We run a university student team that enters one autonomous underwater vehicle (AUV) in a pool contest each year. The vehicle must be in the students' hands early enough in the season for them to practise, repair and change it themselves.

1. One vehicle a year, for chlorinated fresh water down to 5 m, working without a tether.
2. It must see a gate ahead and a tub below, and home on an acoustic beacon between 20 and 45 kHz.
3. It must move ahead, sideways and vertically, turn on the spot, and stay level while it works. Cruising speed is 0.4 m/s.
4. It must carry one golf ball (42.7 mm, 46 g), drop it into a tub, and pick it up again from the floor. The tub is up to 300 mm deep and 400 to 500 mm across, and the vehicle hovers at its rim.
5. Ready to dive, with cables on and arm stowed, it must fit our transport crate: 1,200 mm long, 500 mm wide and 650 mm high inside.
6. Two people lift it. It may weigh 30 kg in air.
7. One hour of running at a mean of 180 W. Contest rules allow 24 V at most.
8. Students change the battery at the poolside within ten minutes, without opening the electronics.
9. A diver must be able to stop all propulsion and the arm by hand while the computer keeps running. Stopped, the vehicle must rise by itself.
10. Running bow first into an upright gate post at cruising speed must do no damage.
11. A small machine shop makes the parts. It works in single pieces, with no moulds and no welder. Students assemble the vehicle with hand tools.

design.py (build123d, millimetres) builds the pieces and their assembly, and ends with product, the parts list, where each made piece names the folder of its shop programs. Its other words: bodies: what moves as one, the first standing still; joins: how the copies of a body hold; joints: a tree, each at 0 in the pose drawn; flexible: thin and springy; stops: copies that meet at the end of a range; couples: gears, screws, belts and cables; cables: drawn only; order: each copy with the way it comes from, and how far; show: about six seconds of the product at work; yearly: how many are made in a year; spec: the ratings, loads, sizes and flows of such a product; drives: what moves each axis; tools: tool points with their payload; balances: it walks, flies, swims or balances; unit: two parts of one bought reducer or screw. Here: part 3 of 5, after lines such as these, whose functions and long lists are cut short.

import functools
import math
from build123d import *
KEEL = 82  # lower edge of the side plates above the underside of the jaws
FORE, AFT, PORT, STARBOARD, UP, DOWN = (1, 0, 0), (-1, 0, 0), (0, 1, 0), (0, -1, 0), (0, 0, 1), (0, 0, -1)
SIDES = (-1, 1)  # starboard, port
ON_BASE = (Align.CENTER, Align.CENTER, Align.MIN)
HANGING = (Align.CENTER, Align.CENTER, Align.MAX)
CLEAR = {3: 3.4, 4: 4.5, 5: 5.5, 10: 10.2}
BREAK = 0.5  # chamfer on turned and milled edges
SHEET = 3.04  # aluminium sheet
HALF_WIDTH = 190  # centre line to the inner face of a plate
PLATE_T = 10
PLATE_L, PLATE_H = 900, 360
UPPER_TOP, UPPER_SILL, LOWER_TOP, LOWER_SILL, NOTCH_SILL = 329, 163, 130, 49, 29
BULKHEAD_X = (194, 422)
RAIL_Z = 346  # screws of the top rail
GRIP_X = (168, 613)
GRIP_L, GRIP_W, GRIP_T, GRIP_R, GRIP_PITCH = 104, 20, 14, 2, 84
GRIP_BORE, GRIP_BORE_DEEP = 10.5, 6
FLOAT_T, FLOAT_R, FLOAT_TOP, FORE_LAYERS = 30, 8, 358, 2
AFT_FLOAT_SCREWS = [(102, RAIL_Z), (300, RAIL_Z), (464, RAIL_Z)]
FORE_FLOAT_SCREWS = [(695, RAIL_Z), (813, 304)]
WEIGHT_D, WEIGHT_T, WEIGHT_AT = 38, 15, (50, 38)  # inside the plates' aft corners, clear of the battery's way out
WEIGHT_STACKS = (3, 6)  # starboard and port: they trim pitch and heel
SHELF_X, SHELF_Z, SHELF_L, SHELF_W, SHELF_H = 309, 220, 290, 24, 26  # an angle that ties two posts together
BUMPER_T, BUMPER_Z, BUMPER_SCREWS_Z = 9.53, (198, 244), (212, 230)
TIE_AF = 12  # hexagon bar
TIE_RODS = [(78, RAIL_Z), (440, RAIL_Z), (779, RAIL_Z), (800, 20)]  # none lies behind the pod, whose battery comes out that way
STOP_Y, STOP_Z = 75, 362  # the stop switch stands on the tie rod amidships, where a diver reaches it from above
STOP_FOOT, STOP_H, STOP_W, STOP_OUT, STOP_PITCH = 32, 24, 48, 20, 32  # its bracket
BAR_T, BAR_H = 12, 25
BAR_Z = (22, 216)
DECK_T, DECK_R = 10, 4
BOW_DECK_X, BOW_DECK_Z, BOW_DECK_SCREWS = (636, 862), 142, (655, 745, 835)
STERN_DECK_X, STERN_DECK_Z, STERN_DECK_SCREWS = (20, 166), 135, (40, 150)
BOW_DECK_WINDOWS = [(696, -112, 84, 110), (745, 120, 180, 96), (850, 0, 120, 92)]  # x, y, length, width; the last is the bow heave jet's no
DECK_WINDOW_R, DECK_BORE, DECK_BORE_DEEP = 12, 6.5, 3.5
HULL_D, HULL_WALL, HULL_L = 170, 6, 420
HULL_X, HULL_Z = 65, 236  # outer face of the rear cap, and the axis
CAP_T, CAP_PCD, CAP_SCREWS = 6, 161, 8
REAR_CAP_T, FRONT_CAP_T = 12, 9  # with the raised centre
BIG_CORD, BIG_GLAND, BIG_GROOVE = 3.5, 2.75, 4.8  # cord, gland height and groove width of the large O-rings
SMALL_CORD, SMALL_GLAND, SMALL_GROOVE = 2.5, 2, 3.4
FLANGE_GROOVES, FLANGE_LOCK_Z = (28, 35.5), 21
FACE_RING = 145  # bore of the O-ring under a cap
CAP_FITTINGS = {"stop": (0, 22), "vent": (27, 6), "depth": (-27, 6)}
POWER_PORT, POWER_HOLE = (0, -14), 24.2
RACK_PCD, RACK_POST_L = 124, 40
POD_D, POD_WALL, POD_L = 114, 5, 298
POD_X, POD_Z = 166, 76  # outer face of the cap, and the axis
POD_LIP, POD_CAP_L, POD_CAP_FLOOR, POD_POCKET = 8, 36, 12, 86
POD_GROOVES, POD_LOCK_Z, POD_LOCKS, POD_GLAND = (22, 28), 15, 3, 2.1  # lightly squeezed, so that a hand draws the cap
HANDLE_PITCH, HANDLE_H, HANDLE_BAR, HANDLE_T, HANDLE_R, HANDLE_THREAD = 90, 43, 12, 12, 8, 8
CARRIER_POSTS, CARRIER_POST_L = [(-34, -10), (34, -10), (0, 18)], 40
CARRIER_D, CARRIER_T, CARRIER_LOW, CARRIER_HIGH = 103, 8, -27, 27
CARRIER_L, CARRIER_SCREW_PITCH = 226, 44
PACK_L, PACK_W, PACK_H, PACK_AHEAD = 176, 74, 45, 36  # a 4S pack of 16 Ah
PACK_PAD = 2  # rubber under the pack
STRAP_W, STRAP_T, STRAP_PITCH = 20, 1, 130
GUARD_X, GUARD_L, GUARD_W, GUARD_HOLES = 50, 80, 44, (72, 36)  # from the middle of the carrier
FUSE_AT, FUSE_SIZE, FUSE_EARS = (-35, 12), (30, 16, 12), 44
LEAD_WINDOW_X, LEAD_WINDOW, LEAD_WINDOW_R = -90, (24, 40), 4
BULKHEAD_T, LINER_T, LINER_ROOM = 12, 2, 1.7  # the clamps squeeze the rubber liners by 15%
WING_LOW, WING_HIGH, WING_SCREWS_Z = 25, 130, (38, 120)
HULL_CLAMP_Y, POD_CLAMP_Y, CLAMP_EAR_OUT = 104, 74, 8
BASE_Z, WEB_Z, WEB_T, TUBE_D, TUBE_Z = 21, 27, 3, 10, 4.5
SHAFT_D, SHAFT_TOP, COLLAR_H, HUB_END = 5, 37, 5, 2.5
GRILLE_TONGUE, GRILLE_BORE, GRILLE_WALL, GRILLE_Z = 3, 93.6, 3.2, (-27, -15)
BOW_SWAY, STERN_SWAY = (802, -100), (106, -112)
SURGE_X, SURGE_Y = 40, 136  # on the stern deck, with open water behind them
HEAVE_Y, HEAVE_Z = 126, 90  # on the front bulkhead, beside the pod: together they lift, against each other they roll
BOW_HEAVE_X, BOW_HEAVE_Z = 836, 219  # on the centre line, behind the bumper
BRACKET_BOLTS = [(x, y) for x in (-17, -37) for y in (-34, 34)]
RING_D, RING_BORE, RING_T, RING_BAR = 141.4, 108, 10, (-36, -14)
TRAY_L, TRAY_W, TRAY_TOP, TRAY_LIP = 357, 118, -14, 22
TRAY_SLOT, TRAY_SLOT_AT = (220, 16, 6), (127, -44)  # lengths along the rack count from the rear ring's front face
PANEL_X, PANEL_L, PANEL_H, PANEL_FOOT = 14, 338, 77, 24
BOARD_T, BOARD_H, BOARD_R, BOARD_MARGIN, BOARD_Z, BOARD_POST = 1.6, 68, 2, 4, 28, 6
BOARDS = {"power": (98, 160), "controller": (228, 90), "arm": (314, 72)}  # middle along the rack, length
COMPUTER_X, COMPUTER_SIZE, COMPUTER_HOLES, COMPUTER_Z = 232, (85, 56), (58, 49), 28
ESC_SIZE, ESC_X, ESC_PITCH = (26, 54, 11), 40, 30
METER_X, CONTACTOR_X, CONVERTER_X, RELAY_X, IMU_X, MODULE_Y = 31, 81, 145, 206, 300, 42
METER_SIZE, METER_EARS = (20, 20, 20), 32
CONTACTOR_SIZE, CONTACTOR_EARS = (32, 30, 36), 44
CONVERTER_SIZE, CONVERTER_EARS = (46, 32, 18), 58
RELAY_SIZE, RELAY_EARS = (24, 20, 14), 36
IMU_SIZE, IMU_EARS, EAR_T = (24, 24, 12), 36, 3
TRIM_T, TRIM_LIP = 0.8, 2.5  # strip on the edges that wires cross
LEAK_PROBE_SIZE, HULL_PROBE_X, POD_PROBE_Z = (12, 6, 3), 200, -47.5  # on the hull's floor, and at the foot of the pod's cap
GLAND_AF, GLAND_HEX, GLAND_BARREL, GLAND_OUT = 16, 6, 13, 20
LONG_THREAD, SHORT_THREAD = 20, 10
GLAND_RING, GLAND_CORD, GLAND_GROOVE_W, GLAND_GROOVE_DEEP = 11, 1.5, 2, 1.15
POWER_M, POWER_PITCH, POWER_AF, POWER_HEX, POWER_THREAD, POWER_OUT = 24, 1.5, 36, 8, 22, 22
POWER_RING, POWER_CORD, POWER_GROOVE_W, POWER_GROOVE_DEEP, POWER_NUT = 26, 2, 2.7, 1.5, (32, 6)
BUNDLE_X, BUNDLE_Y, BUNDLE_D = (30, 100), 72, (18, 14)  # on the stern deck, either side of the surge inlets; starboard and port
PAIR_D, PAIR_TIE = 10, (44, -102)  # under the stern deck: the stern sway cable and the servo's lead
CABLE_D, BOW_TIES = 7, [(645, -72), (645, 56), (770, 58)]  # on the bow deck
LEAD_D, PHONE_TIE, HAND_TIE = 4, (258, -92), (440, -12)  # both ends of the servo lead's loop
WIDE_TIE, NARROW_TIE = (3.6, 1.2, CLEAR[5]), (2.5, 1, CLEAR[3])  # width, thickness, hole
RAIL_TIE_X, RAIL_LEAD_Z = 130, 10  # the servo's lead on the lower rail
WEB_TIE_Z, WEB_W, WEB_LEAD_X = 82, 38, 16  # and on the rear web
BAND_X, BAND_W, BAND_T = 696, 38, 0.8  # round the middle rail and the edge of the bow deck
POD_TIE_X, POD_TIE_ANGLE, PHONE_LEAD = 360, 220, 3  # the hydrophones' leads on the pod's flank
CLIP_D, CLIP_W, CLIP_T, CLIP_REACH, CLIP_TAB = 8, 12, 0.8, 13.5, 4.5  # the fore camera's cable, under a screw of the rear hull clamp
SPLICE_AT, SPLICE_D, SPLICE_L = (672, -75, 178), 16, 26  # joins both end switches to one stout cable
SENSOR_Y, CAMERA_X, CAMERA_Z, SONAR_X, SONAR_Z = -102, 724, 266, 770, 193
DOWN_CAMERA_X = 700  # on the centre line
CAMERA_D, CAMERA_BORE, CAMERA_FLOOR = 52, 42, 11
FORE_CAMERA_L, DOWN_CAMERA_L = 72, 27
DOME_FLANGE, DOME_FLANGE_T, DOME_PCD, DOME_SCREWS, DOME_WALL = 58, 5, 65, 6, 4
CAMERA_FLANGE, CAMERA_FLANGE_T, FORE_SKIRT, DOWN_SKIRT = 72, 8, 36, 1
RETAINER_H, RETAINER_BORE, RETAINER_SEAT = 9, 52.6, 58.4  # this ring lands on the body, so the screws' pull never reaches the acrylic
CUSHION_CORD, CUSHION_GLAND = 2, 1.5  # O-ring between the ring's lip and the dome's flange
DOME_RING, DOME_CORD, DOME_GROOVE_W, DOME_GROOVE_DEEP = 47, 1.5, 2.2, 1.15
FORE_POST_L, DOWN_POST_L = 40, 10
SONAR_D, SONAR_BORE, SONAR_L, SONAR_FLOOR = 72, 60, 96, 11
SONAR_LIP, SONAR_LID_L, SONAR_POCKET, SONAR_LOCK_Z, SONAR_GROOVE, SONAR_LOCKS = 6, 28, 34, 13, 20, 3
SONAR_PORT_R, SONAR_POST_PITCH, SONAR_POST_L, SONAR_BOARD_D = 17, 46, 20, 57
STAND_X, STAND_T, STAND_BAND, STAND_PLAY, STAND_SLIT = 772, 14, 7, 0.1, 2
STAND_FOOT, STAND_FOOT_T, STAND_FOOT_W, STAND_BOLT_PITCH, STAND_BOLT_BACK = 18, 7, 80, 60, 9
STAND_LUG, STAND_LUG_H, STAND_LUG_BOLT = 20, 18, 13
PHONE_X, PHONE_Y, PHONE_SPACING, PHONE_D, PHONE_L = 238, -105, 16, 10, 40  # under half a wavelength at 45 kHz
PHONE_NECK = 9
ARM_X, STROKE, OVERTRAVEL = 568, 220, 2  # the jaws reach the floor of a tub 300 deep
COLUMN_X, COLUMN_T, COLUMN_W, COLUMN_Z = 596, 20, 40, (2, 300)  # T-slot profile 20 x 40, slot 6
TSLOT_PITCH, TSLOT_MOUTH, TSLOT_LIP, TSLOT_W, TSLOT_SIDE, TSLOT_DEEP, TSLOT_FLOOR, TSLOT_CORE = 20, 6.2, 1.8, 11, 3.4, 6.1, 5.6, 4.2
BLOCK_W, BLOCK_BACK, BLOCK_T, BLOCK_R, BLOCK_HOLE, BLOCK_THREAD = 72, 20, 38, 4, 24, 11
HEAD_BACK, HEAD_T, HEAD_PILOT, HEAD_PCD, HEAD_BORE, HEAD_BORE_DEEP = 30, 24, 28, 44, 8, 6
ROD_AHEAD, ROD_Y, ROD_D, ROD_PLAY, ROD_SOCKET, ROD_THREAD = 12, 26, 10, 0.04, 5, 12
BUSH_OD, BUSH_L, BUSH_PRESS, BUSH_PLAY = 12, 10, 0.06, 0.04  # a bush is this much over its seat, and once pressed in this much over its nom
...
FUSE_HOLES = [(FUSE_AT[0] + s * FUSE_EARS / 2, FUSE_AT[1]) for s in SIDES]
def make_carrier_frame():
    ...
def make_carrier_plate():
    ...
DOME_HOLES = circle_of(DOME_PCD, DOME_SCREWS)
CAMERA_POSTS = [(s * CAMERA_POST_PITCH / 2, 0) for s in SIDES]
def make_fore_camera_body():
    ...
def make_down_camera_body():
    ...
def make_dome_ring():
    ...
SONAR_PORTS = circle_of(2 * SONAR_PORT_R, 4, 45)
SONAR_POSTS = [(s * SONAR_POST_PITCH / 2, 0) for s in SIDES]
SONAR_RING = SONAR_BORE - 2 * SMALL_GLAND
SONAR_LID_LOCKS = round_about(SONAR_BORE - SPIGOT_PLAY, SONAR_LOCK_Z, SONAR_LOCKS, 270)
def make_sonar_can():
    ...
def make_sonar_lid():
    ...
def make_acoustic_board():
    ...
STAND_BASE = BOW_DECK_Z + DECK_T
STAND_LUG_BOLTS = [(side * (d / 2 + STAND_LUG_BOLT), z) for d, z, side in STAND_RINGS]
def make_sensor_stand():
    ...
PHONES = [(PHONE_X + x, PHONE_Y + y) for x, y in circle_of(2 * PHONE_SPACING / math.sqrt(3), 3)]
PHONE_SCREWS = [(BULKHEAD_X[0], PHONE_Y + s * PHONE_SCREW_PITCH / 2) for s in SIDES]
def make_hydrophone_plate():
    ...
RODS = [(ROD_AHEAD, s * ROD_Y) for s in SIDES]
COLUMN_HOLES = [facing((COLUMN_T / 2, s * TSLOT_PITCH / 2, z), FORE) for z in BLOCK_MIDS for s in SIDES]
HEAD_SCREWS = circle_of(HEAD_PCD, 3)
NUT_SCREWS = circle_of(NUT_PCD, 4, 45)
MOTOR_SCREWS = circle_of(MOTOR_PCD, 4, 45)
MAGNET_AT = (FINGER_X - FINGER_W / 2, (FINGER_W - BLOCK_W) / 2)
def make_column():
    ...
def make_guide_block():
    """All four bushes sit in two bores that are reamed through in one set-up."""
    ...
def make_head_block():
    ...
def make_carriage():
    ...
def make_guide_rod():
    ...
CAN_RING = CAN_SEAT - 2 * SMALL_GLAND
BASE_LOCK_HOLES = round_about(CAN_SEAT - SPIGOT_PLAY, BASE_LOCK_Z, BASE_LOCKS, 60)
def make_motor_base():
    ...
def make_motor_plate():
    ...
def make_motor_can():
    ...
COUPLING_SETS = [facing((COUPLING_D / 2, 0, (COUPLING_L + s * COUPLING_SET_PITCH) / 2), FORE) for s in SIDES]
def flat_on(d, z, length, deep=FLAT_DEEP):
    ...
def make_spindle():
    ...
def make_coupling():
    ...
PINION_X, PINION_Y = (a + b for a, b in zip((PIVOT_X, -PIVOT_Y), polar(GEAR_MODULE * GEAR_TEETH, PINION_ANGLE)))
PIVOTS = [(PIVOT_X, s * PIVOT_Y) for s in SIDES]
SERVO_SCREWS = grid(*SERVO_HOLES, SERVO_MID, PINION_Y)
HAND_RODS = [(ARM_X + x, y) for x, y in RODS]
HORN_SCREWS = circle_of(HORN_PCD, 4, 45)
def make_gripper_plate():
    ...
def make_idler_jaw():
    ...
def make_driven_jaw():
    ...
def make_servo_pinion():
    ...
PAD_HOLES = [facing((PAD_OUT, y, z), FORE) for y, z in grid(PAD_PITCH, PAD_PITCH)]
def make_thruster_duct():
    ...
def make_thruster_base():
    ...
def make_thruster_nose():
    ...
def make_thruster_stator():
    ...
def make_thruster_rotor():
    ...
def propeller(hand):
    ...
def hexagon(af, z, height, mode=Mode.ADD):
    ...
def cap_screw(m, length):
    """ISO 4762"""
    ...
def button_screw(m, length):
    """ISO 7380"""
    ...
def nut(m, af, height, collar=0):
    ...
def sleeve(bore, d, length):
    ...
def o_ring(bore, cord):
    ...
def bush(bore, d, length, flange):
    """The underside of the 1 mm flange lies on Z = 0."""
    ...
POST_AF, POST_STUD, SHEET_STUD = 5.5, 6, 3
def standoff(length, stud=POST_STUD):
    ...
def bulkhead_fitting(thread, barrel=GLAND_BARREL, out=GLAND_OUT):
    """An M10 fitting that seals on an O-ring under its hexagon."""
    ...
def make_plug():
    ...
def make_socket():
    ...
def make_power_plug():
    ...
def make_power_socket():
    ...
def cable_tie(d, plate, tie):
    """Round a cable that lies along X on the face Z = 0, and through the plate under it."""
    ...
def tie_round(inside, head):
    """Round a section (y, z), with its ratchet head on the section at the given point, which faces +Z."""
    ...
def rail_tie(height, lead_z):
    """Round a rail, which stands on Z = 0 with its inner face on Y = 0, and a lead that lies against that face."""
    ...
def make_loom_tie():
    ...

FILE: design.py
def make_pod_tie():
    """Round the pod and three leads that lie side by side on its -Z side."""
    r, over, beside = POD_D / 2, POD_D / 2 + PHONE_LEAD, 1.5 * PHONE_LEAD
    tangent = polar(r, math.degrees(math.acos(r / math.hypot(over, beside)) + math.atan(beside / over)) - 90)
    with BuildSketch() as section:
        Circle(r)
        add(outline(both_sides([tangent, (beside, -over)])))
    return tie_round(section.sketch, (0, r))


def make_rail_band():
    edge = BOW_DECK_WINDOWS[0][1] - BOW_DECK_WINDOWS[0][3] / 2
    outer = -HALF_WIDTH - PLATE_T
    inside = outline([(outer, LOWER_TOP), (-HALF_WIDTH, LOWER_TOP), (edge, BOW_DECK_Z), (edge, BOW_DECK_Z + DECK_T), (-HALF_WIDTH, UPPER_SILL),
        (outer, UPPER_SILL)])
    with BuildPart() as band:
        extrude(Plane.YZ * (offset(inside, BAND_T, mode=Mode.PRIVATE) - inside), amount=BAND_W / 2, both=True)
    return band.part


CLIP_EYE = (-CLIP_REACH, CLIP_T - CLIP_D / 2)


def make_cable_clip():
    """Both tabs lie on Z = 0 under the screw's head, and the eye hangs beside them."""
    with BuildPart() as clip:
        with BuildSketch(Plane.YZ):
            with Locations((CLIP_TAB, 0)):
                Rectangle(CLIP_TAB + CLIP_REACH, 2 * CLIP_T, align=(Align.MAX, Align.MIN))
            with Locations(CLIP_EYE):
                Circle(CLIP_D / 2 + CLIP_T)
                Circle(CLIP_D / 2, mode=Mode.SUBTRACT)
        extrude(amount=CLIP_W / 2, both=True)
        through([(0, 0)], CLEAR[5])
    return clip.part


def make_splice():
    with BuildPart() as splice:
        Cylinder(SPLICE_D / 2, SPLICE_L, align=ON_BASE)
        fillet(splice.edges().filter_by(GeomType.CIRCLE), 2)
    return splice.part

def window_trim(length, width, radius):
    """Grommet strip round an opening in sheet whose underside lies on Z = 0."""
    with BuildPart() as strip:
        with BuildSketch(Plane.XY.offset(-TRIM_T)):
            RectangleRounded(length + 2 * TRIM_LIP, width + 2 * TRIM_LIP, radius + TRIM_LIP)
            RectangleRounded(length - 2 * TRIM_T, width - 2 * TRIM_T, radius - TRIM_T, mode=Mode.SUBTRACT)
        extrude(amount=SHEET + 2 * TRIM_T)
        with BuildSketch():
            Rectangle(2 * length, 2 * width)
            RectangleRounded(length, width, radius, mode=Mode.SUBTRACT)
        extrude(amount=SHEET, mode=Mode.SUBTRACT)
    return strip.part


def make_panel_trim():
    """Grommet strip along an edge that lies on Z = 0."""
    with BuildPart() as strip:
        with Locations((0, 0, TRIM_T)):
            Box(PANEL_L, SHEET + 2 * TRIM_T, TRIM_T + 1.5, align=HANGING)
        Box(PANEL_L, SHEET, PANEL_H, align=HANGING, mode=Mode.SUBTRACT)
    return strip.part


def dome(skirt):
    centre, r = DOME_FLANGE_T + skirt, CAMERA_D / 2
    with BuildPart() as port:
        with BuildSketch(Plane.XZ):
            with BuildLine():
                Polyline((r - DOME_WALL, centre), (r - DOME_WALL, 0), (DOME_FLANGE / 2, 0), (DOME_FLANGE / 2, DOME_FLANGE_T), (r, DOME_FLANGE_T),
                    (r, centre))
                CenterArc((0, centre), r, 0, 90)
                CenterArc((0, centre), r - DOME_WALL, 0, 90)
                Line((0, centre + r - DOME_WALL), (0, centre + r))
            make_face()
        revolve()
    return port.part


def make_camera():
    with BuildPart() as camera:
        Cylinder(18, BOARD_T, align=ON_BASE)
        Box(16, 16, 8, align=ON_BASE)
        Cylinder(7, 20, align=ON_BASE)
        through(CAMERA_POSTS, 3.2)
    return camera.part


def make_sampler():
    with BuildPart() as module:
        Box(SONAR_POST_PITCH + 7, 20, BOARD_T, align=ON_BASE)
        Box(28, 16, 6, align=ON_BASE)
        through(SONAR_POSTS, 3.2)
    return module.part


def make_hydrophone():
    with BuildPart() as phone:
        Cylinder(PHONE_D / 2, PHONE_L, align=HANGING)
        fillet(phone.edges().group_by(Axis.Z)[0], 2)
        Cylinder(3, PHONE_NECK, align=ON_BASE)
    return phone.part


def potted_block(size, ears=0):
    with BuildPart() as block:
        with BuildSketch():
            RectangleRounded(size[0], size[1], 2)
        extrude(amount=size[2])
        if ears:
            with BuildSketch():
                SlotOverall(ears + 10, 10)
            extrude(amount=EAR_T)
            through([(s * ears / 2, 0) for s in SIDES], CLEAR[3])
    return block.part


def module_board(size, holes, blocks):
    with BuildPart() as board:
        with BuildSketch():
            RectangleRounded(*size, 3)
        extrude(amount=BOARD_T)
        for x, y, length, width, height in blocks:
            with Locations((x, y, BOARD_T)):
                Box(length, width, height, align=ON_BASE)
        through(grid(*holes), 3.2)
    return board.part


def make_computer():
    return module_board(COMPUTER_SIZE, COMPUTER_HOLES, [(0, 0, 36, 32, 12), (-33, -9, 18, 15, 15), (-33, 9, 18, 15, 15), (34, 0, 16, 16, 13)])


def make_pack_guard():
    return module_board((GUARD_L, GUARD_W), GUARD_HOLES, [(0, 0, 56, 30, 5)])


def make_strap():
    with BuildPart() as strap:
        with BuildSketch(Plane.YZ):
            with Locations((0, (PACK_H - PACK_PAD - SHEET) / 2)):
                RectangleRounded(PACK_W + 2 * STRAP_T, PACK_H + PACK_PAD + SHEET + 2 * STRAP_T, STRAP_T)
                Rectangle(PACK_W, PACK_H + PACK_PAD + SHEET, mode=Mode.SUBTRACT)
        extrude(amount=STRAP_W / 2, both=True)
    return strap.part


def slot_nut(m):
    with BuildPart() as part:
        extrude(Plane.YZ * outline(both_sides([(3, 1), (3, 0), (5, 0), (5, -1.5), (3, -3.5)])), amount=5, both=True)
        through([(0, 0)], m)
    return part.part


REED_HOLES = [(s * REED_PITCH / 2, 0) for s in SIDES]
REED_CAPSULE = (REED_W - 1) / 2  # from the screws


def make_reed_switch():
    with BuildPart() as switch:
        with Locations((0, REED_CAPSULE)):
            Box(REED_L, REED_T, REED_T, align=ON_BASE)
        with Locations((0, REED_CAPSULE + (REED_T - REED_W) / 2)):
            Box(REED_L, REED_W, REED_FLANGE, align=ON_BASE)
        through(REED_HOLES, 3.2)
    return switch.part


def make_lift_gearbox():
    with BuildPart() as gearbox:
        Cylinder(MOTOR_D / 2, MOTOR_GEAR, align=HANGING)
        Cylinder(MOTOR_BOSS / 2, MOTOR_BOSS_H, align=ON_BASE)
        sunk(on_face(MOTOR_SCREWS, 0), 3, MOTOR_THREAD)
        sunk(on_face([(0, 0)], MOTOR_BOSS_H), MOTOR_SHAFT + 0.2, MOTOR_BOSS_H + MOTOR_THREAD)
    return gearbox.part


def make_lift_motor():
    with BuildPart() as motor:
        with Locations((0, 0, -MOTOR_GEAR)):
            Cylinder(MOTOR_D / 2 - 0.1, MOTOR_CAN, align=HANGING)
            Cylinder(MOTOR_D / 2 - 2, MOTOR_CAN + MOTOR_ENCODER, align=HANGING)  # the encoder under its cap
    return motor.part


def make_lift_shaft():
    with BuildPart() as shaft:
        with Locations((0, 0, -MOTOR_THREAD)):
            Cylinder(MOTOR_SHAFT / 2, MOTOR_THREAD + MOTOR_SHAFT_L, align=ON_BASE)
        flat_on(MOTOR_SHAFT, MOTOR_SHAFT_L - MOTOR_FLAT_L, MOTOR_FLAT_L)
    return shaft.part


def make_shaft_seal():
    r, out, lip = TRACK_D / 2, SEAL_OD / 2, SEAL_W - BREAK
    with BuildPart() as seal:
        revolve(half_section([(r + 1.5, 0), (out, 0), (out, SEAL_W), (out - 2, SEAL_W), (out - 2, 2), (r + 2, 2), (r + 2.4, lip), (r + 1.6, lip),
            (r, lip - 1.5), (r + 1.4, 2)]))
    return seal.part


def make_lead_screw():
    with BuildPart() as screw:
        Cylinder(SCREW_D / 2, SCREW_L, align=HANGING)
        flat_on(SCREW_D, -FLAT_L, FLAT_L)
    return screw.part


def make_lead_nut():
    with BuildPart() as part:
        Cylinder(NUT_FLANGE / 2, NUT_T, align=HANGING)
        Cylinder(NUT_BARREL / 2, NUT_L - NUT_T, align=ON_BASE)
        through([(0, 0)], SCREW_D)
        through(NUT_SCREWS, CLEAR[3])
    return part.part


def make_servo_case():
    mid = SERVO_AX - SERVO_L / 2
    with BuildPart() as case:
        with BuildSketch(Plane.XY.offset(-SERVO_DOWN)):
            with Locations((mid, 0)):
                RectangleRounded(SERVO_L, SERVO_W, 1)
        extrude(amount=SERVO_DOWN + SERVO_UP)
        with BuildSketch():
            with Locations((mid, 0)):
                RectangleRounded(SERVO_EARS, SERVO_W, 1.6)
        extrude(amount=SERVO_EAR_T)
        Cylinder(SERVO_BOSS / 2, SERVO_UP + SERVO_BOSS_H, align=ON_BASE)
        sunk(on_face([(0, 0)], SERVO_UP + SERVO_BOSS_H), SPLINE_D + 0.2, 2)
        through(grid(*SERVO_HOLES, mid), 4.4)
    return case.part


def make_servo_output():
    top = SERVO_UP + SERVO_BOSS_H
    with BuildPart() as output:
        with Locations((0, 0, top - 2)):
            Cylinder(SPLINE_D / 2, SPLINE_H + 2, align=ON_BASE)
    return output.part


def make_servo_horn():
    with BuildPart() as horn:
        with Locations((0, 0, HORN_FACE)):
            Cylinder(HORN_D / 2, HORN_T, align=HANGING)
            Cylinder(4.5, HORN_T + 2, align=HANGING)
            Cylinder(2.7, 1.5, align=ON_BASE)  # head of its screw
        sunk(on_face([(0, 0)], SERVO_UP + SERVO_BOSS_H, DOWN), SPLINE_D, SPLINE_H)
        through(HORN_SCREWS, 3)
    return horn.part


def make_jaw_pin():
    """ISO 7379 shoulder screw"""
    with BuildPart() as pin:
        Cylinder(3, 11, align=HANGING)
        Cylinder(PIN_D / 2 - 0.01, PIN_L, align=ON_BASE)
        with Locations((0, 0, PIN_L)):
            Cylinder(6.5, 5.5, align=ON_BASE)
        hexagon(4, PIN_L + 5.5, -3.3, Mode.SUBTRACT)
    return pin.part


# ---------------------------------------------------------------- places in the vehicle

def at(x, y, z, out=UP, across=None):
    return facing((x, y, z + KEEL), out, across or (FORE if out[0] == 0 else PORT))


def on(base, places):
    return [base * place for place in places]


def along(places, z):
    return [place * Pos(0, 0, z) for place in places]


def behind(places, z):
    """Where the nuts sit, z under the screws' heads."""
    return [place * Pos(0, 0, -z) * Rot(180, 0, 0) for place in places]


def on_plates(points, out=PLATE_T):
    return [at(x, s * (HALF_WIDTH + out), z, (0, s, 0)) for s in SIDES for x, z in points]


def inside_plates(x, z, thickness, layers=1):
    """Pieces drawn in the plates' plane, stacked against their inner faces."""
    return [at(x, y, z, STARBOARD) for k in range(layers) for y in ((k + 1) * thickness - HALF_WIDTH, HALF_WIDTH - k * thickness)]


PLATES = [at(0, -HALF_WIDTH, 0, STARBOARD), at(0, HALF_WIDTH + PLATE_T, 0, STARBOARD)]
BULKHEADS = [at(x - BULKHEAD_T / 2, 0, 0, FORE) for x in BULKHEAD_X]
HULL_CLAMPS = [b * Pos(0, HULL_Z) for b in BULKHEADS]
POD_CLAMPS = [b * Pos(0, POD_Z) * Rot(0, 0, 180) for b in BULKHEADS]
SHELVES = [at(SHELF_X, s * HALF_WIDTH, SHELF_Z, UP, (0, s, 0)) for s in SIDES]
BOW_DECK, STERN_DECK = at(0, 0, BOW_DECK_Z), at(0, 0, STERN_DECK_Z)
BOW_BRACKET, BUMPER = at(BOW_BRACKET_X, 0, BOW_DECK_Z + DECK_T), at(PLATE_L, 0, 0, FORE)
STOP_BRACKET = at(TIE_RODS[1][0] + TIE_AF / 2, STOP_Y, STOP_Z, DOWN, AFT)
STOP_SWITCH = STOP_BRACKET * facing((-STOP_OUT, 0, 0), DOWN)
CLEAT_PLACES = on_plates(CLEATS)
STACK_FEET = behind(on_plates([WEIGHT_AT]), PLATE_T)
WEIGHTS = [foot * Pos(0, 0, k * WEIGHT_T) for foot, count in zip(STACK_FEET, WEIGHT_STACKS) for k in range(count)]
STAND = at(STAND_X, SENSOR_Y, STAND_BASE, FORE)

# Name: place, hand of the propeller, and the angle from the pad at which the cable leaves
SURGE_Z, HEAVE_X = STERN_DECK_Z + DECK_T + GRILLE_OUT, BULKHEAD_X[1] - BULKHEAD_T / 2 - GRILLE_OUT
THRUSTERS = {
    "starboard surge": (at(SURGE_X, -SURGE_Y, SURGE_Z, FORE, DOWN), 1, 90),
    "port surge": (at(SURGE_X, SURGE_Y, SURGE_Z, FORE, DOWN), -1, 270),
    "bow sway": (at(*BOW_SWAY, BOW_DECK_Z - GRILLE_OUT, STARBOARD, UP), 1, 90),
    "stern sway": (at(*STERN_SWAY, STERN_DECK_Z - GRILLE_OUT, STARBOARD, UP), -1, 90),
    "bow heave": (at(BOW_HEAVE_X, 0, BOW_HEAVE_Z, DOWN, AFT), 1, 90),
    "starboard heave": (at(HEAVE_X, -HEAVE_Y, HEAVE_Z, UP, FORE), 1, 180),
    "port heave": (at(HEAVE_X, HEAVE_Y, HEAVE_Z, UP, FORE), -1, 180),
}
ON_ACETAL = [n for n, name in enumerate(THRUSTERS, 1) if name != "bow heave"]  # that one sits on a bracket of sheet
DUCTS = [place for place, _, _ in THRUSTERS.values()]
NOSES = [place * Rot(0, 0, angle) for place, _, angle in THRUSTERS.values()]
THRUSTER_BUSHES = [p for d in DUCTS for p in (d * Pos(0, 0, WEB_Z + WEB_T), d * Pos(0, 0, TUBE_Z) * Rot(180, 0, 0))]

REAR_CAP, FRONT_CAP = at(HULL_X, 0, HULL_Z, FORE), at(HULL_END_X, 0, HULL_Z, AFT)
FLANGES = along([REAR_CAP, FRONT_CAP], CAP_T)
HULL_TUBE = at(HULL_TUBE_X, 0, HULL_Z, FORE)
RINGS = [at(x, 0, HULL_Z, FORE) for x in (RACK_X - RING_T, RACK_X + TRAY_L)]
TRAY = at(RACK_X, 0, HULL_Z + TRAY_TOP)
BOARD_PLACES = {name: at(RACK_X + x, -BOARD_POST, HULL_Z + BOARD_Z, STARBOARD) for name, (x, _) in BOARDS.items()}
POD_CAP = at(POD_X, 0, POD_Z, FORE)
HANDLE = at(POD_X, 0, POD_Z - HANDLE_T / 2, UP, PORT)
CARRIER_FRAMES = [at(x, 0, POD_Z, FORE) for x in (CARRIER_X, CARRIER_X + CARRIER_L - CARRIER_T)]
CARRIER_PLATES = [at(CARRIER_X + CARRIER_L / 2, 0, POD_Z + z, out) for z, out in ((CARRIER_LOW, DOWN), (CARRIER_HIGH, UP))]
PACK = at(CARRIER_X + PACK_AHEAD + PACK_L / 2, 0, POD_Z + CARRIER_LOW + PACK_PAD)
FORE_CAMERA, DOWN_CAMERA = at(CAMERA_X, SENSOR_Y, CAMERA_Z, FORE), at(DOWN_CAMERA_X, 0, BOW_DECK_Z, DOWN)
DOMES = [FORE_CAMERA * Pos(0, 0, FORE_CAMERA_L), DOWN_CAMERA * Pos(0, 0, DOWN_CAMERA_L)]
CAMERAS = [FORE_CAMERA * Pos(0, 0, CAMERA_FLOOR + 2 * FORE_POST_L), DOWN_CAMERA * Pos(0, 0, CAMERA_FLOOR + DOWN_POST_L)]
SONAR, SONAR_LID = at(SONAR_X, SENSOR_Y, SONAR_Z, FORE), at(SONAR_X + SONAR_L + SONAR_LIP, SENSOR_Y, SONAR_Z, AFT, STARBOARD)
SONAR_TIERS = [SONAR_FLOOR + k * (SONAR_POST_L + BOARD_T) for k in range(3)]
HYDROPHONES = [at(x, y, WING_LOW - SHEET) for x, y in PHONES]

COLUMN = at(COLUMN_X + COLUMN_T / 2, 0, 0)
GUIDE, HEAD, CARRIAGE, MOTOR_BASE, CAN = (at(ARM_X, 0, z) for z in (GUIDE_Z, HEAD_Z, CARRIAGE_Z, COLUMN_Z[1], CAN_Z))
MOTOR = at(ARM_X, 0, COLUMN_Z[1] + BASE_H + MOTOR_PLATE_T, DOWN, PORT)
SPINDLE, COUPLING = (at(ARM_X, 0, z, UP, PORT) for z in (SPINDLE_Z, COUPLING_Z))
HAND = at(0, 0, HAND_Z - SHEET)
SERVO, PINION = at(PINION_X, PINION_Y, SERVO_Z, DOWN, AFT), at(PINION_X, PINION_Y, 0)
DRIVEN_JAW, IDLER_JAW = JAWS = [at(x, y, 0) for x, y in PIVOTS]

# What each M10 hole of the rear cap serves: the ring of plugs from port over the top, then those within it
PORT_NAMES = [
    "port heave", "down camera", "lift", "fore camera", "sonar", "hand",
    "starboard heave", "stern sway", "starboard surge", "bow sway", "port surge", "bow heave", *CAP_FITTINGS,
]
HULL_FITTINGS = dict(zip(PORT_NAMES, on(REAR_CAP, on_face(HULL_PORTS, 0, DOWN))))
POD_FITTINGS = on(POD_CAP, on_face(POD_CAP_PORTS, 0, DOWN))
SONAR_FITTINGS = on(SONAR, on_face(SONAR_PORTS, 0, DOWN))
POWER_SOCKET = REAR_CAP * facing((*POWER_PORT, 0), DOWN)
THRUSTER_SOCKETS = [HULL_FITTINGS[name] for name in THRUSTERS]
DATA_SOCKETS = [HULL_FITTINGS[name] for name in ("fore camera", "down camera", "sonar")]
*POD_PENETRATORS, POD_VALVE, MAIN_SWITCH = POD_FITTINGS
PENETRATORS = POD_PENETRATORS + SONAR_FITTINGS
SHORT_PENETRATORS = [*behind([FORE_CAMERA, DOWN_CAMERA], 0), CAN * Pos(0, 0, CAN_L)]
FITTINGS = [*HULL_FITTINGS.values(), *POD_FITTINGS, *SONAR_FITTINGS, *SHORT_PENETRATORS]
PENETRATOR_NUTS = behind(HULL_FITTINGS.values(), REAR_CAP_T) + behind(POD_FITTINGS, POD_CAP_FLOOR) + behind(SONAR_FITTINGS,
    SONAR_FLOOR) + behind(SHORT_PENETRATORS[2:], CAN_ROOF)

# Screws, with the place of the face under each head
WASHER_T, SMALL_WASHER_T = 1, 0.8
FRAME_WASHERS, SHEET_WASHERS = on_plates(FRAME_SCREWS), on_plates(SHELF_BOLTS)
FRAME_BOLTS, SHEET_BOLTS = along(FRAME_WASHERS, WASHER_T), along(SHEET_WASHERS, WASHER_T)
BUMPER_SCREWS = on(BUMPER, on_face(BUMPER_HOLES, BUMPER_T))
GRILLE_WASHERS = [p for n in ON_ACETAL for p in along(on(DUCTS[n - 1], PAD_HOLES), GRILLE_TONGUE + DECK_T)]
GRILLE_BOLTS = along(GRILLE_WASHERS, SMALL_WASHER_T)
GRIP_BOLTS, GRIP_WASHERS = on_plates(GRIP_SCREWS, PLATE_T + GRIP_T - GRIP_BORE_DEEP), behind(on_plates(GRIP_SCREWS), PLATE_T)
AFT_FLOAT_BOLTS, FORE_FLOAT_BOLTS = on_plates(AFT_FLOAT_SCREWS), on_plates(FORE_FLOAT_SCREWS)
FLOAT_WASHERS = behind(AFT_FLOAT_BOLTS, PLATE_T + FLOAT_T) + behind(FORE_FLOAT_BOLTS, PLATE_T + FORE_LAYERS * FLOAT_T)
CLEAT_BOLTS, WEIGHT_WASHERS = along(CLEAT_PLACES, SHEET), on_plates([WEIGHT_AT])
WEIGHT_BOLTS = along(WEIGHT_WASHERS, WASHER_T)
WEIGHT_NUTS = [foot * Pos(0, 0, count * WEIGHT_T) for foot, count in zip(STACK_FEET, WEIGHT_STACKS)]
BRACKET_SCREWS = on(BOW_BRACKET, on_face(BRACKET_BOLTS, SHEET))
STOP_BOLTS = behind(on(STOP_BRACKET, STOP_HOLES), SHEET)
STAND_SCREWS = on(BOW_DECK, on_face(STAND_BOLTS, DECK_T + STAND_FOOT_T))
LUG_SCREWS = [at(STAND_X + STAND_T / 2, SENSOR_Y + y, STAND_BASE + z + STAND_LUG_H / 2) for y, z in STAND_LUG_BOLTS]
CLAMP_EARS = [c * h for clamps, y in ((HULL_CLAMPS, HULL_CLAMP_Y), (POD_CLAMPS, POD_CLAMP_Y)) for c in clamps for h in clamp_holes(y)]
CLAMP_SCREWS = along(CLAMP_EARS[:1], 2 * CLIP_T) + CLAMP_EARS[1:]
CABLE_CLIP = at(BULKHEAD_X[0], -HULL_CLAMP_Y, HULL_Z + CLAMP_EAR_TOP)
PHONE_PLATE_SCREWS = [at(x, y, WING_LOW - SHEET, DOWN) for x, y in PHONE_SCREWS]
PAD_SCREWS = along(on(THRUSTERS["bow heave"][0], PAD_HOLES), SHEET + GRILLE_TONGUE)
DECK_SCREWS = on(BOW_DECK, on_face(DOWN_CAMERA_SCREWS, DECK_T - DECK_BORE_DEEP))
CAP_BOLTS = [p for cap in (REAR_CAP, FRONT_CAP) for p in on(cap, on_face(CAP_HOLES, 0, DOWN))]
LOCK_SCREWS = [p for flange in FLANGES for p in on(flange, FLANGE_LOCKS)] + on(POD_CAP, POD_CAP_LOCKS) + on(MOTOR_BASE, BASE_LOCK_HOLES)
SONAR_SCREWS = on(SONAR_LID, SONAR_LID_LOCKS)
HANDLE_BOLTS = on(HANDLE, HANDLE_HOLES)
DOME_BOLTS = [p for d in DOMES for p in on(d, on_face(DOME_HOLES, RETAINER_H))]
LONG_POSTS = [
    *on(REAR_CAP, on_face(RACK_POSTS, REAR_CAP_T)), *on(POD_CAP, on_face(CARRIER_POSTS, POD_CAP_FLOOR)),
    *[p for k in range(2) for p in on(FORE_CAMERA, on_face(CAMERA_POSTS, CAMERA_FLOOR + k * FORE_POST_L))],
]
BOARD_STANDOFFS = [
    *[at(RACK_X + x, 0, HULL_Z + z, STARBOARD) for x, z in BOARD_POSTS], *[at(RACK_X + x, SHEET, HULL_Z + z, PORT) for x, z in COMPUTER_POSTS],
    *on(CARRIER_PLATES[1], on_face(GUARD_POSTS, SHEET)),
]
SONAR_STANDOFFS = [p for z in SONAR_TIERS[:2] for p in on(SONAR, on_face(SONAR_POSTS, z))]
BOARD_SCREWS = [
    *along(BOARD_STANDOFFS, BOARD_POST + BOARD_T), *[p for c in CAMERAS for p in on(c, on_face(CAMERA_POSTS, BOARD_T))],
    *on(SONAR, on_face(SONAR_POSTS, SONAR_TIERS[2])),
]
RING_SCREWS = on(RINGS[0], on_face(RACK_POSTS, RING_T))
TRAY_BOLTS = [at(RACK_X + x, y, HULL_Z + z, out) for x, out in ((SHEET, FORE), (TRAY_L - SHEET, AFT)) for y, z in TRAY_SCREWS]
RACK_SCREWS = on(TRAY, on_face(PANEL_FOOT_BOLTS, SHEET) + on_face(MODULE_SCREWS, EAR_T))
CARRIER_SCREWS = [p for plate in CARRIER_PLATES for p in on(plate, on_face(CARRIER_PLATE_HOLES, SHEET))]
FUSE_SCREWS = on(CARRIER_PLATES[1], on_face(FUSE_HOLES, SHEET + EAR_T))
CARRIER_POST_SCREWS = on(CARRIER_FRAMES[0], on_face(CARRIER_POSTS, CARRIER_T))
BLOCK_WASHERS = on(COLUMN, COLUMN_HOLES[2:])
BLOCK_SCREWS = along(BLOCK_WASHERS, WASHER_T)
FOOT_SCREWS = along(on(COLUMN, COLUMN_HOLES[:2]), BAR_T)
BAR_SCREWS = on(at(BAR_X, 0, BAR_Z[1]), BAR_HOLES)
BASE_SCREWS = on(HEAD, on_face(HEAD_SCREWS, HEAD_BORE_DEEP, DOWN))
MOTOR_BOLTS = on(MOTOR, on_face(MOTOR_SCREWS, MOTOR_PLATE_T))
NUT_BOLTS = on(CARRIAGE, on_face(NUT_SCREWS, -NUT_T, DOWN))
ROD_TOP_SCREWS = on(CARRIAGE, on_face(RODS, CARRIAGE_T))
ROD_FOOT_SCREWS = on(HAND, on_face(HAND_RODS, 0, DOWN))
SERVO_WASHERS = on(HAND, on_face(SERVO_SCREWS, SHEET + SERVO_EAR_T))
SERVO_BOLTS = along(SERVO_WASHERS, 0.5)
HORN_BOLTS = on(PINION, on_face(HORN_SCREWS, HORN_SEAT, DOWN))
COUPLING_SCREWS = [COUPLING * place * Pos(0, 0, flat + COUPLING_SET_L - COUPLING_D / 2)
    for place, flat in zip(COUPLING_SETS, (SCREW_D / 2 - FLAT_DEEP, STUB_D / 2 - STUB_FLAT))]
JAW_PINS = [at(x, y, HAND_Z - SHEET, DOWN) for x, y in PIVOTS]
ROD_BUSHES = on(GUIDE, on_face(RODS, BLOCK_T) + on_face(RODS, 0, DOWN))
JAW_BUSHES = [p for place in JAWS for p in on(place, [facing((0, 0, HUB_Z[1]), UP), facing((0, 0, HUB_Z[0]), DOWN)])]
REEDS = [at(COLUMN_X + COLUMN_T / 2, -COLUMN_W / 2, z, STARBOARD, DOWN) for z in REED_Z]  # clear of the blocks, so they slide both ways
REED_SCREWS = [p for reed in REEDS for p in on(reed, on_face(REED_HOLES, REED_FLANGE))]
LOCK_NUTS = [
    *along(GRIP_WASHERS + FLOAT_WASHERS, WASHER_T), *behind(SHEET_WASHERS, PLATE_T + SHEET), *behind(CLEAT_PLACES, PLATE_T), *WEIGHT_NUTS,
    *behind(BRACKET_SCREWS, DECK_T + SHEET), *behind(STAND_SCREWS, DECK_T + STAND_FOOT_T), *behind(LUG_SCREWS, STAND_LUG_H),
]
ESCS = [at(RACK_X + ESC_X + k * ESC_PITCH, 0, HULL_Z + TRAY_TOP - SHEET, DOWN) for k in range(len(THRUSTERS))]
PROBE_SEAT = math.sqrt((HULL_BORE / 2) ** 2 - (LEAK_PROBE_SIZE[1] / 2) ** 2)
LEAK_PROBES = [at(HULL_PROBE_X, 0, HULL_Z - PROBE_SEAT), POD_CAP * Pos(0, POD_PROBE_Z, POD_CAP_L)]
CABLE_TIES = [at(x, y, BOW_DECK_Z + DECK_T) for x, y in BOW_TIES]
STARBOARD_TIES, PORT_TIES = ([at(x, y, STERN_DECK_Z + DECK_T) for x, y in ties] for ties in BUNDLE_TIES)
UNDER_TIE = at(*PAIR_TIE, STERN_DECK_Z, DOWN, STARBOARD)

RAIL_TIE, WEB_TIE = at(RAIL_TIE_X, -HALF_WIDTH, 0), at(0, -HALF_WIDTH, WEB_TIE_Z, FORE, DOWN)
POD_TIE = at(POD_TIE_X, 0, POD_Z) * Rot(POD_TIE_ANGLE + 90, 0, 0)
# Ties that bind a thin lead to a stout one, with X along both: three on the pod's minus lead, one on the stern sway cable
LOOM_TIES = [at(-100, -12, 160, AFT, DOWN), at(-38, -17, 96, DOWN, FORE), at(60, -17, 96, DOWN, FORE), at(-56, -50, 168, AFT, DOWN)]
SPLICE = at(*SPLICE_AT, FORE)
LEAD_TIES = [at(*PHONE_TIE, WING_LOW - SHEET, DOWN), at(*HAND_TIE, HAND_Z)]


if __name__ == "__main__":
    def copies(piece, places):
        return [place * piece for place in places]

    assembly = Compound(children=[
        PLATES[0] * make_starboard_side_plate(),  # Starboard side plate-1
        PLATES[1] * make_port_side_plate(),  # Port side plate-1
        *copies(make_bulkhead(), BULKHEADS),  # Bulkhead
        *copies(make_hull_clamp(), HULL_CLAMPS),  # Hull clamp
        *copies(make_pod_clamp(), POD_CLAMPS),  # Pod clamp
        *copies(liner(HULL_D), along(HULL_CLAMPS, BULKHEAD_T / 2)),  # Hull liner
        *copies(liner(POD_D), along(POD_CLAMPS, BULKHEAD_T / 2)),  # Pod liner
        BOW_DECK * make_bow_deck(),  # Bow deck-1
        STERN_DECK * make_stern_deck(),  # Stern deck-1
        *copies(make_tie_rod(), [at(x, 0, z) for x, z in TIE_RODS]),  # Tie rod
        *copies(make_arm_bar(), [at(BAR_X, 0, z) for z in BAR_Z]),  # Arm bar
        *copies(make_side_shelf(), SHELVES),  # Side shelf
        BUMPER * make_bow_bumper(),  # Bow bumper-1
        BOW_BRACKET * make_bow_bracket(),  # Bow bracket-1
        STOP_BRACKET * make_stop_bracket(),  # Stop bracket-1
        *copies(make_grip(), on_plates([(x, RAIL_Z) for x in GRIP_X])),  # Grip
        *copies(make_aft_float(), inside_plates(0, 0, FLOAT_T)),  # Aft float
        *copies(make_fore_float(), inside_plates(0, 0, FLOAT_T, FORE_LAYERS)),  # Fore float
        *copies(make_trim_weight(), WEIGHTS),  # Trim weight
        *copies(make_rail_cleat(), CLEAT_PLACES),  # Rail cleat

        *copies(make_thruster_duct(), DUCTS),  # Thruster duct
        *copies(make_thruster_base(), DUCTS),  # Thruster base
        *copies(make_thruster_nose(), NOSES),  # Thruster nose
        *copies(make_thruster_stator(), DUCTS),  # Thruster stator
        *copies(bush(SHAFT_D + 0.08, SHAFT_D + 2, 6, TUBE_D - 1), THRUSTER_BUSHES),  # Thruster bush
        *copies(make_thruster_rotor(), DUCTS),  # Thruster rotor
        *copies(sleeve(SHAFT_D, TUBE_D, COLLAR_H), along(DUCTS, WEB_Z + WEB_T + 1.1)),  # Thruster collar
        *copies(propeller(1), [place for place, hand, _ in THRUSTERS.values() if hand > 0]),  # Right propeller
        *copies(propeller(-1), [place for place, hand, _ in THRUSTERS.values() if hand < 0]),  # Left propeller
        *copies(make_thruster_grille(), DUCTS),  # Thruster grille

        HULL_TUBE * make_hull_tube(),  # Hull tube-1
        *copies(make_hull_flange(), FLANGES),  # Hull flange
        REAR_CAP * make_rear_cap(),  # Rear cap-1
        FRONT_CAP * make_front_cap(),  # Front cap-1
        *copies(o_ring(HULL_RING, BIG_CORD), [f * Pos(0, 0, z + BIG_GROOVE / 2) for f in FLANGES for z in FLANGE_GROOVES]),  # Hull O-ring
        *copies(o_ring(FACE_RING, BIG_CORD), along(FLANGES, BIG_GLAND / 2)),  # Cap O-ring
        *copies(make_socket(), THRUSTER_SOCKETS),  # Thruster socket
        *copies(make_plug(), THRUSTER_SOCKETS),  # Thruster plug
        *copies(make_socket(), DATA_SOCKETS),  # Data socket
        *copies(make_plug(), DATA_SOCKETS),  # Data plug
        HULL_FITTINGS["lift"] * make_socket(),  # Lift socket-1
        HULL_FITTINGS["lift"] * make_plug(),  # Lift plug-1
        HULL_FITTINGS["hand"] * make_socket(),  # Hand socket-1
        HULL_FITTINGS["hand"] * make_plug(),  # Hand plug-1
        HULL_FITTINGS["stop"] * make_socket(),  # Stop socket-1
        HULL_FITTINGS["stop"] * make_plug(),  # Stop plug-1
        POWER_SOCKET * make_power_socket(),  # Power socket-1
        POWER_SOCKET * make_power_plug(),  # Power plug-1
        POWER_SOCKET * Pos(0, 0, POWER_GROOVE_DEEP / 2) * o_ring(POWER_RING, POWER_CORD),  # Power O-ring-1
        behind([POWER_SOCKET], REAR_CAP_T)[0] * nut(POWER_M, *POWER_NUT),  # Power nut-1
        *copies(bulkhead_fitting(LONG_THREAD), PENETRATORS),  # Penetrator
        *copies(bulkhead_fitting(SHORT_THREAD), SHORT_PENETRATORS),  # Short penetrator
        *copies(bulkhead_fitting(LONG_THREAD, 15, 14), [HULL_FITTINGS["vent"], POD_VALVE]),  # Vent valve
        HULL_FITTINGS["depth"] * bulkhead_fitting(LONG_THREAD, 10, 10),  # Depth sensor-1
        STOP_SWITCH * bulkhead_fitting(LONG_THREAD, 15, 44),  # Stop switch-1
        behind([STOP_SWITCH], SHEET)[0] * nut(10, GLAND_AF, 5),  # Stop nut-1
        MAIN_SWITCH * bulkhead_fitting(LONG_THREAD, 15, 24),  # Main switch-1
        *copies(o_ring(GLAND_RING, GLAND_CORD), along(FITTINGS, GLAND_GROOVE_DEEP / 2)),  # Penetrator O-ring
        *copies(nut(10, GLAND_AF, 5), PENETRATOR_NUTS),  # Penetrator nut
        *copies(cable_tie(BUNDLE_D[0], DECK_T, WIDE_TIE), STARBOARD_TIES),  # Starboard bundle tie
        *copies(cable_tie(BUNDLE_D[1], DECK_T, WIDE_TIE), PORT_TIES),  # Port bundle tie
        UNDER_TIE * cable_tie(PAIR_D, DECK_T, WIDE_TIE),  # Pair tie-1
        *copies(cable_tie(CABLE_D, DECK_T, WIDE_TIE), CABLE_TIES),  # Cable tie
        *copies(cable_tie(LEAD_D, SHEET, NARROW_TIE), LEAD_TIES),  # Lead tie
        RAIL_TIE * rail_tie(NOTCH_SILL, RAIL_LEAD_Z),  # Rail tie-1
        WEB_TIE * rail_tie(WEB_W, WEB_LEAD_X),  # Web tie-1
        POD_TIE * make_pod_tie(),  # Pod tie-1
        *copies(make_loom_tie(), LOOM_TIES),  # Loom tie
        at(BAND_X, 0, 0) * make_rail_band(),  # Rail band-1
        CABLE_CLIP * make_cable_clip(),  # Cable clip-1
        SPLICE * make_splice(),  # Switch splice-1

        *copies(make_rack_ring(), RINGS),  # Rack ring
        TRAY * make_rack_tray(),  # Rack tray-1
        at(RACK_X + PANEL_MID, 0, HULL_Z + TRAY_TOP, UP, STARBOARD) * make_rack_panel(),  # Rack panel-1
        TRAY * Pos(*TRAY_SLOT_AT, -SHEET) * window_trim(*TRAY_SLOT),  # Tray grommet-1
        TRAY * Pos(PANEL_MID, SHEET / 2, PANEL_H) * make_panel_trim(),  # Panel grommet-1
        BOARD_PLACES["power"] * make_power_board(),  # Power board-1
        BOARD_PLACES["controller"] * make_controller_board(),  # Controller board-1
        BOARD_PLACES["arm"] * make_arm_board(),  # Arm board-1
        at(RACK_X + COMPUTER_X, SHEET + BOARD_POST, HULL_Z + COMPUTER_Z, PORT) * make_computer(),  # Vision computer-1
        *copies(potted_block(ESC_SIZE), ESCS),  # Speed controller
        TRAY * Pos(METER_X, MODULE_Y) * potted_block(METER_SIZE, METER_EARS),  # Current sensor-1
        TRAY * Pos(CONTACTOR_X, MODULE_Y) * potted_block(CONTACTOR_SIZE, CONTACTOR_EARS),  # Contactor-1
        TRAY * Pos(CONVERTER_X, MODULE_Y) * potted_block(CONVERTER_SIZE, CONVERTER_EARS),  # Converter-1
        TRAY * Pos(RELAY_X, MODULE_Y) * potted_block(RELAY_SIZE, RELAY_EARS),  # Arm relay-1
        TRAY * Pos(IMU_X, MODULE_Y) * potted_block(IMU_SIZE, IMU_EARS),  # Inertial unit-1
        *copies(potted_block(LEAK_PROBE_SIZE), LEAK_PROBES),  # Leak probe

        POD_CAP * Pos(0, 0, POD_LIP) * make_pod_tube(),  # Pod tube-1
        POD_CAP * make_pod_cap(),  # Pod cap-1
        HANDLE * make_pod_handle(),  # Pod handle-1
        POD_CAP * Pos(0, 0, POD_LIP + POD_L) * make_pod_nose(),  # Pod nose-1
        *copies(o_ring(POD_RING, SMALL_CORD), [POD_CAP * Pos(0, 0, z + SMALL_GROOVE / 2) for z in POD_GROOVES]),  # Pod O-ring
        *copies(make_carrier_frame(), CARRIER_FRAMES),  # Carrier frame
        *copies(make_carrier_plate(), CARRIER_PLATES),  # Carrier plate
        PACK * Pos(0, 0, -PACK_PAD) * potted_block((PACK_L, PACK_W, PACK_PAD)),  # Battery pad-1
        PACK * potted_block((PACK_L, PACK_W, PACK_H)),  # Battery-1
        *copies(make_strap(), [PACK * Pos(s * STRAP_PITCH / 2, 0) for s in SIDES]),  # Battery strap
        CARRIER_PLATES[1] * Pos(GUARD_X, 0, SHEET + BOARD_POST) * make_pack_guard(),  # Battery guard-1
        CARRIER_PLATES[1] * Pos(*FUSE_AT, SHEET) * potted_block(FUSE_SIZE, FUSE_EARS),  # Main fuse-1
        CARRIER_PLATES[1] * Pos(LEAD_WINDOW_X, 0) * window_trim(*LEAD_WINDOW, LEAD_WINDOW_R),  # Carrier grommet-1

        STAND * make_sensor_stand(),  # Sensor stand-1
        FORE_CAMERA * make_fore_camera_body(),  # Fore camera body-1
        DOWN_CAMERA * make_down_camera_body(),  # Down camera body-1
        DOMES[0] * dome(FORE_SKIRT),  # Fore dome-1
        DOMES[1] * dome(DOWN_SKIRT),  # Down dome-1
        *copies(o_ring(DOME_RING, DOME_CORD), along(DOMES, -DOME_GROOVE_DEEP / 2)),  # Dome O-ring
        *copies(o_ring(CAMERA_D, CUSHION_CORD), along(DOMES, DOME_FLANGE_T + CUSHION_GLAND / 2)),  # Cushion O-ring
        *copies(make_dome_ring(), DOMES),  # Dome ring
        *copies(make_camera(), CAMERAS),  # Camera
        SONAR * make_sonar_can(),  # Sonar can-1
        SONAR_LID * make_sonar_lid(),  # Sonar lid-1
        SONAR_LID * Pos(0, 0, SONAR_GROOVE + SMALL_GROOVE / 2) * o_ring(SONAR_RING, SMALL_CORD),  # Sonar O-ring-1
        SONAR * Pos(0, 0, SONAR_TIERS[2] - BOARD_T) * make_acoustic_board(),  # Acoustic board-1
        SONAR * Pos(0, 0, SONAR_TIERS[1] - BOARD_T) * make_sampler(),  # Sampler-1
        at(0, 0, WING_LOW - SHEET) * make_hydrophone_plate(),  # Hydrophone plate-1
        *copies(make_hydrophone(), HYDROPHONES),  # Hydrophone
        *copies(nut(6, 10, 3), along(HYDROPHONES, SHEET)),  # Hydrophone nut

        COLUMN * make_column(),  # Column-1
        GUIDE * make_guide_block(),  # Guide block-1
        *copies(bush(ROD_D + BUSH_PLAY + BUSH_PRESS, BUSH_OD + BUSH_PRESS, BUSH_L, 18), ROD_BUSHES),  # Rod bush
        HEAD * make_head_block(),  # Head block-1
        MOTOR_BASE * make_motor_base(),  # Motor base-1
        MOTOR_BASE * Pos(0, 0, SEAL_SEAT - BASE_PILOT) * Rot(180, 0, 0) * make_shaft_seal(),  # Shaft seal-1
        MOTOR_BASE * Pos(0, 0, LAND_TOP) * sleeve(14.4, BEARING_D, BEARING_W),  # Bearing outer ring-1
        MOTOR_BASE * Pos(0, 0, LAND_TOP) * sleeve(BEARING_BORE, 13.8, BEARING_W),  # Bearing inner ring-1
        MOTOR_BASE * Pos(0, 0, BASE_GROOVE + SMALL_GROOVE / 2) * o_ring(CAN_RING, SMALL_CORD),  # Can O-ring-1
        MOTOR_BASE * Pos(DOWEL_R, 0, BASE_H - DOWEL_DEEP) * sleeve(0, DOWEL_D, 8),  # Dowel-1
        MOTOR_BASE * Pos(0, 0, BASE_H) * make_motor_plate(),  # Motor plate-1
        MOTOR * make_lift_gearbox(),  # Lift gearbox-1
        MOTOR * make_lift_motor(),  # Lift motor-1
        MOTOR * make_lift_shaft(),  # Lift shaft-1
        CAN * make_motor_can(),  # Motor can-1
        SPINDLE * make_spindle(),  # Spindle-1
        COUPLING * make_coupling(),  # Coupling-1
        COUPLING * Pos(0, 0, COUPLING_L) * sleeve(THRUST_BORE, COUPLING_D, THRUST_T),  # Thrust washer-1
        COUPLING * Pos(0, 0, SCREW_END) * make_lead_screw(),  # Lead screw-1
        CARRIAGE * make_lead_nut(),  # Lead nut-1
        CARRIAGE * make_carriage(),  # Carriage-1
        CARRIAGE * Pos(*MAGNET_AT, CARRIAGE_T - MAGNET_DEEP) * sleeve(0, MAGNET_D, MAGNET_H),  # Magnet-1
        *copies(make_reed_switch(), REEDS),  # Reed switch
        *copies(slot_nut(3), [reed * Pos(x, y, -TSLOT_LIP) for reed in REEDS for x, y in REED_HOLES]),  # Reed slot nut
        *copies(button_screw(3, 8), REED_SCREWS),  # Reed screw with thread lock
        *copies(make_guide_rod(), [at(x, y, HAND_Z) for x, y in HAND_RODS]),  # Guide rod
        HAND * make_gripper_plate(),  # Gripper plate-1
        SERVO * make_servo_case(),  # Servo case-1
        SERVO * make_servo_output(),  # Servo output-1
        SERVO * make_servo_horn(),  # Servo horn-1
        PINION * make_servo_pinion(),  # Servo pinion-1
        DRIVEN_JAW * make_driven_jaw(),  # Driven jaw-1
        IDLER_JAW * make_idler_jaw(),  # Idler jaw-1
        *copies(bush(PIN_D + BUSH_PLAY + BUSH_PRESS, JAW_BUSH_D + BUSH_PRESS, 5.5, 15), JAW_BUSHES),  # Jaw bush
        *copies(make_jaw_pin(), JAW_PINS),  # Jaw pin
        *copies(nut(6, 10, 5.2, 1.8), behind(JAW_PINS, SHEET)),  # Jaw lock nut

        *copies(button_screw(5, 25), FRAME_BOLTS),  # Frame screw with locking patch
        *copies(sleeve(5.3, 15, WASHER_T), FRAME_WASHERS),  # Frame washer
        *copies(button_screw(5, 30), GRIP_BOLTS),  # Grip screw
        *copies(sleeve(5.3, 15, WASHER_T), GRIP_WASHERS),  # Grip washer
        *copies(button_screw(5, 50), AFT_FLOAT_BOLTS),  # Aft float screw
        *copies(cap_screw(5, 80), FORE_FLOAT_BOLTS),  # Fore float screw
        *copies(sleeve(5.3, 15, WASHER_T), FLOAT_WASHERS),  # Float washer
        *copies(button_screw(5, 25), SHEET_BOLTS),  # Shelf screw
        *copies(sleeve(5.3, 15, WASHER_T), SHEET_WASHERS),  # Shelf washer
        *copies(button_screw(5, 20), CLEAT_BOLTS),  # Cleat screw
        WEIGHT_BOLTS[0] * cap_screw(5, 65),  # Starboard weight screw-1
        WEIGHT_BOLTS[1] * cap_screw(5, 110),  # Port weight screw-1
        *copies(sleeve(5.3, 15, WASHER_T), WEIGHT_WASHERS),  # Weight washer
        *copies(button_screw(5, 20), BRACKET_SCREWS),  # Bracket screw
        *copies(button_screw(5, 25), STAND_SCREWS + LUG_SCREWS),  # Stand screw
        *copies(cap_screw(5, 30), CLAMP_SCREWS),  # Clamp screw
        *copies(button_screw(5, 16), PHONE_PLATE_SCREWS),  # Hydrophone plate screw
        *copies(nut(5, 8, 4.7, 1.5), LOCK_NUTS),  # Lock nut
        *copies(cap_screw(3, 12), PAD_SCREWS),  # Thruster screw with locking patch
        *copies(button_screw(3, 20), GRILLE_BOLTS),  # Grille screw with locking patch
        *copies(sleeve(3.2, 9, SMALL_WASHER_T), GRILLE_WASHERS),  # Grille washer
        *copies(button_screw(5, 25), BUMPER_SCREWS),  # Bumper screw with locking patch
        *copies(cap_screw(3, 12), DECK_SCREWS),  # Deck screw with locking patch
        *copies(cap_screw(3, 12), CAP_BOLTS),  # Cap screw
        *copies(cap_screw(3, 5), LOCK_SCREWS),  # Locking screw
        *copies(cap_screw(3, 8), SONAR_SCREWS),  # Sonar screw
        *copies(cap_screw(4, 50), HANDLE_BOLTS),  # Handle screw
        *copies(cap_screw(3, 16), DOME_BOLTS),  # Dome screw
        *copies(standoff(RACK_POST_L), LONG_POSTS),  # Long standoff
        *copies(standoff(BOARD_POST, SHEET_STUD), BOARD_STANDOFFS),  # Board standoff
        *copies(standoff(SONAR_POST_L), SONAR_STANDOFFS),  # Sonar standoff
        *copies(standoff(DOWN_POST_L), on(DOWN_CAMERA, on_face(CAMERA_POSTS, CAMERA_FLOOR))),  # Camera standoff
        *copies(button_screw(3, 6), BOARD_SCREWS),  # Board screw

        *copies(cap_screw(3, 16), RING_SCREWS),  # Ring screw
        *copies(button_screw(4, 12), TRAY_BOLTS),  # Tray screw
        *copies(button_screw(3, 6), RACK_SCREWS),  # Rack screw with thread lock
        *copies(button_screw(3, 6), FUSE_SCREWS),  # Fuse screw
        *copies(cap_screw(3, 10), CARRIER_SCREWS),  # Carrier screw with locking patch
        *copies(cap_screw(3, 12), CARRIER_POST_SCREWS),  # Carrier post screw
        *copies(button_screw(5, 30), BLOCK_SCREWS),  # Block screw
        *copies(sleeve(5.3, 15, WASHER_T), BLOCK_WASHERS),  # Block washer
        *copies(button_screw(5, 40), FOOT_SCREWS),  # Column screw
        *copies(button_screw(5, 16), BAR_SCREWS),  # Bar screw
        *copies(slot_nut(5), [at(COLUMN_X + COLUMN_T - TSLOT_LIP, s * TSLOT_PITCH / 2, BAR_Z[1], FORE, UP) for s in SIDES]),  # Slot nut
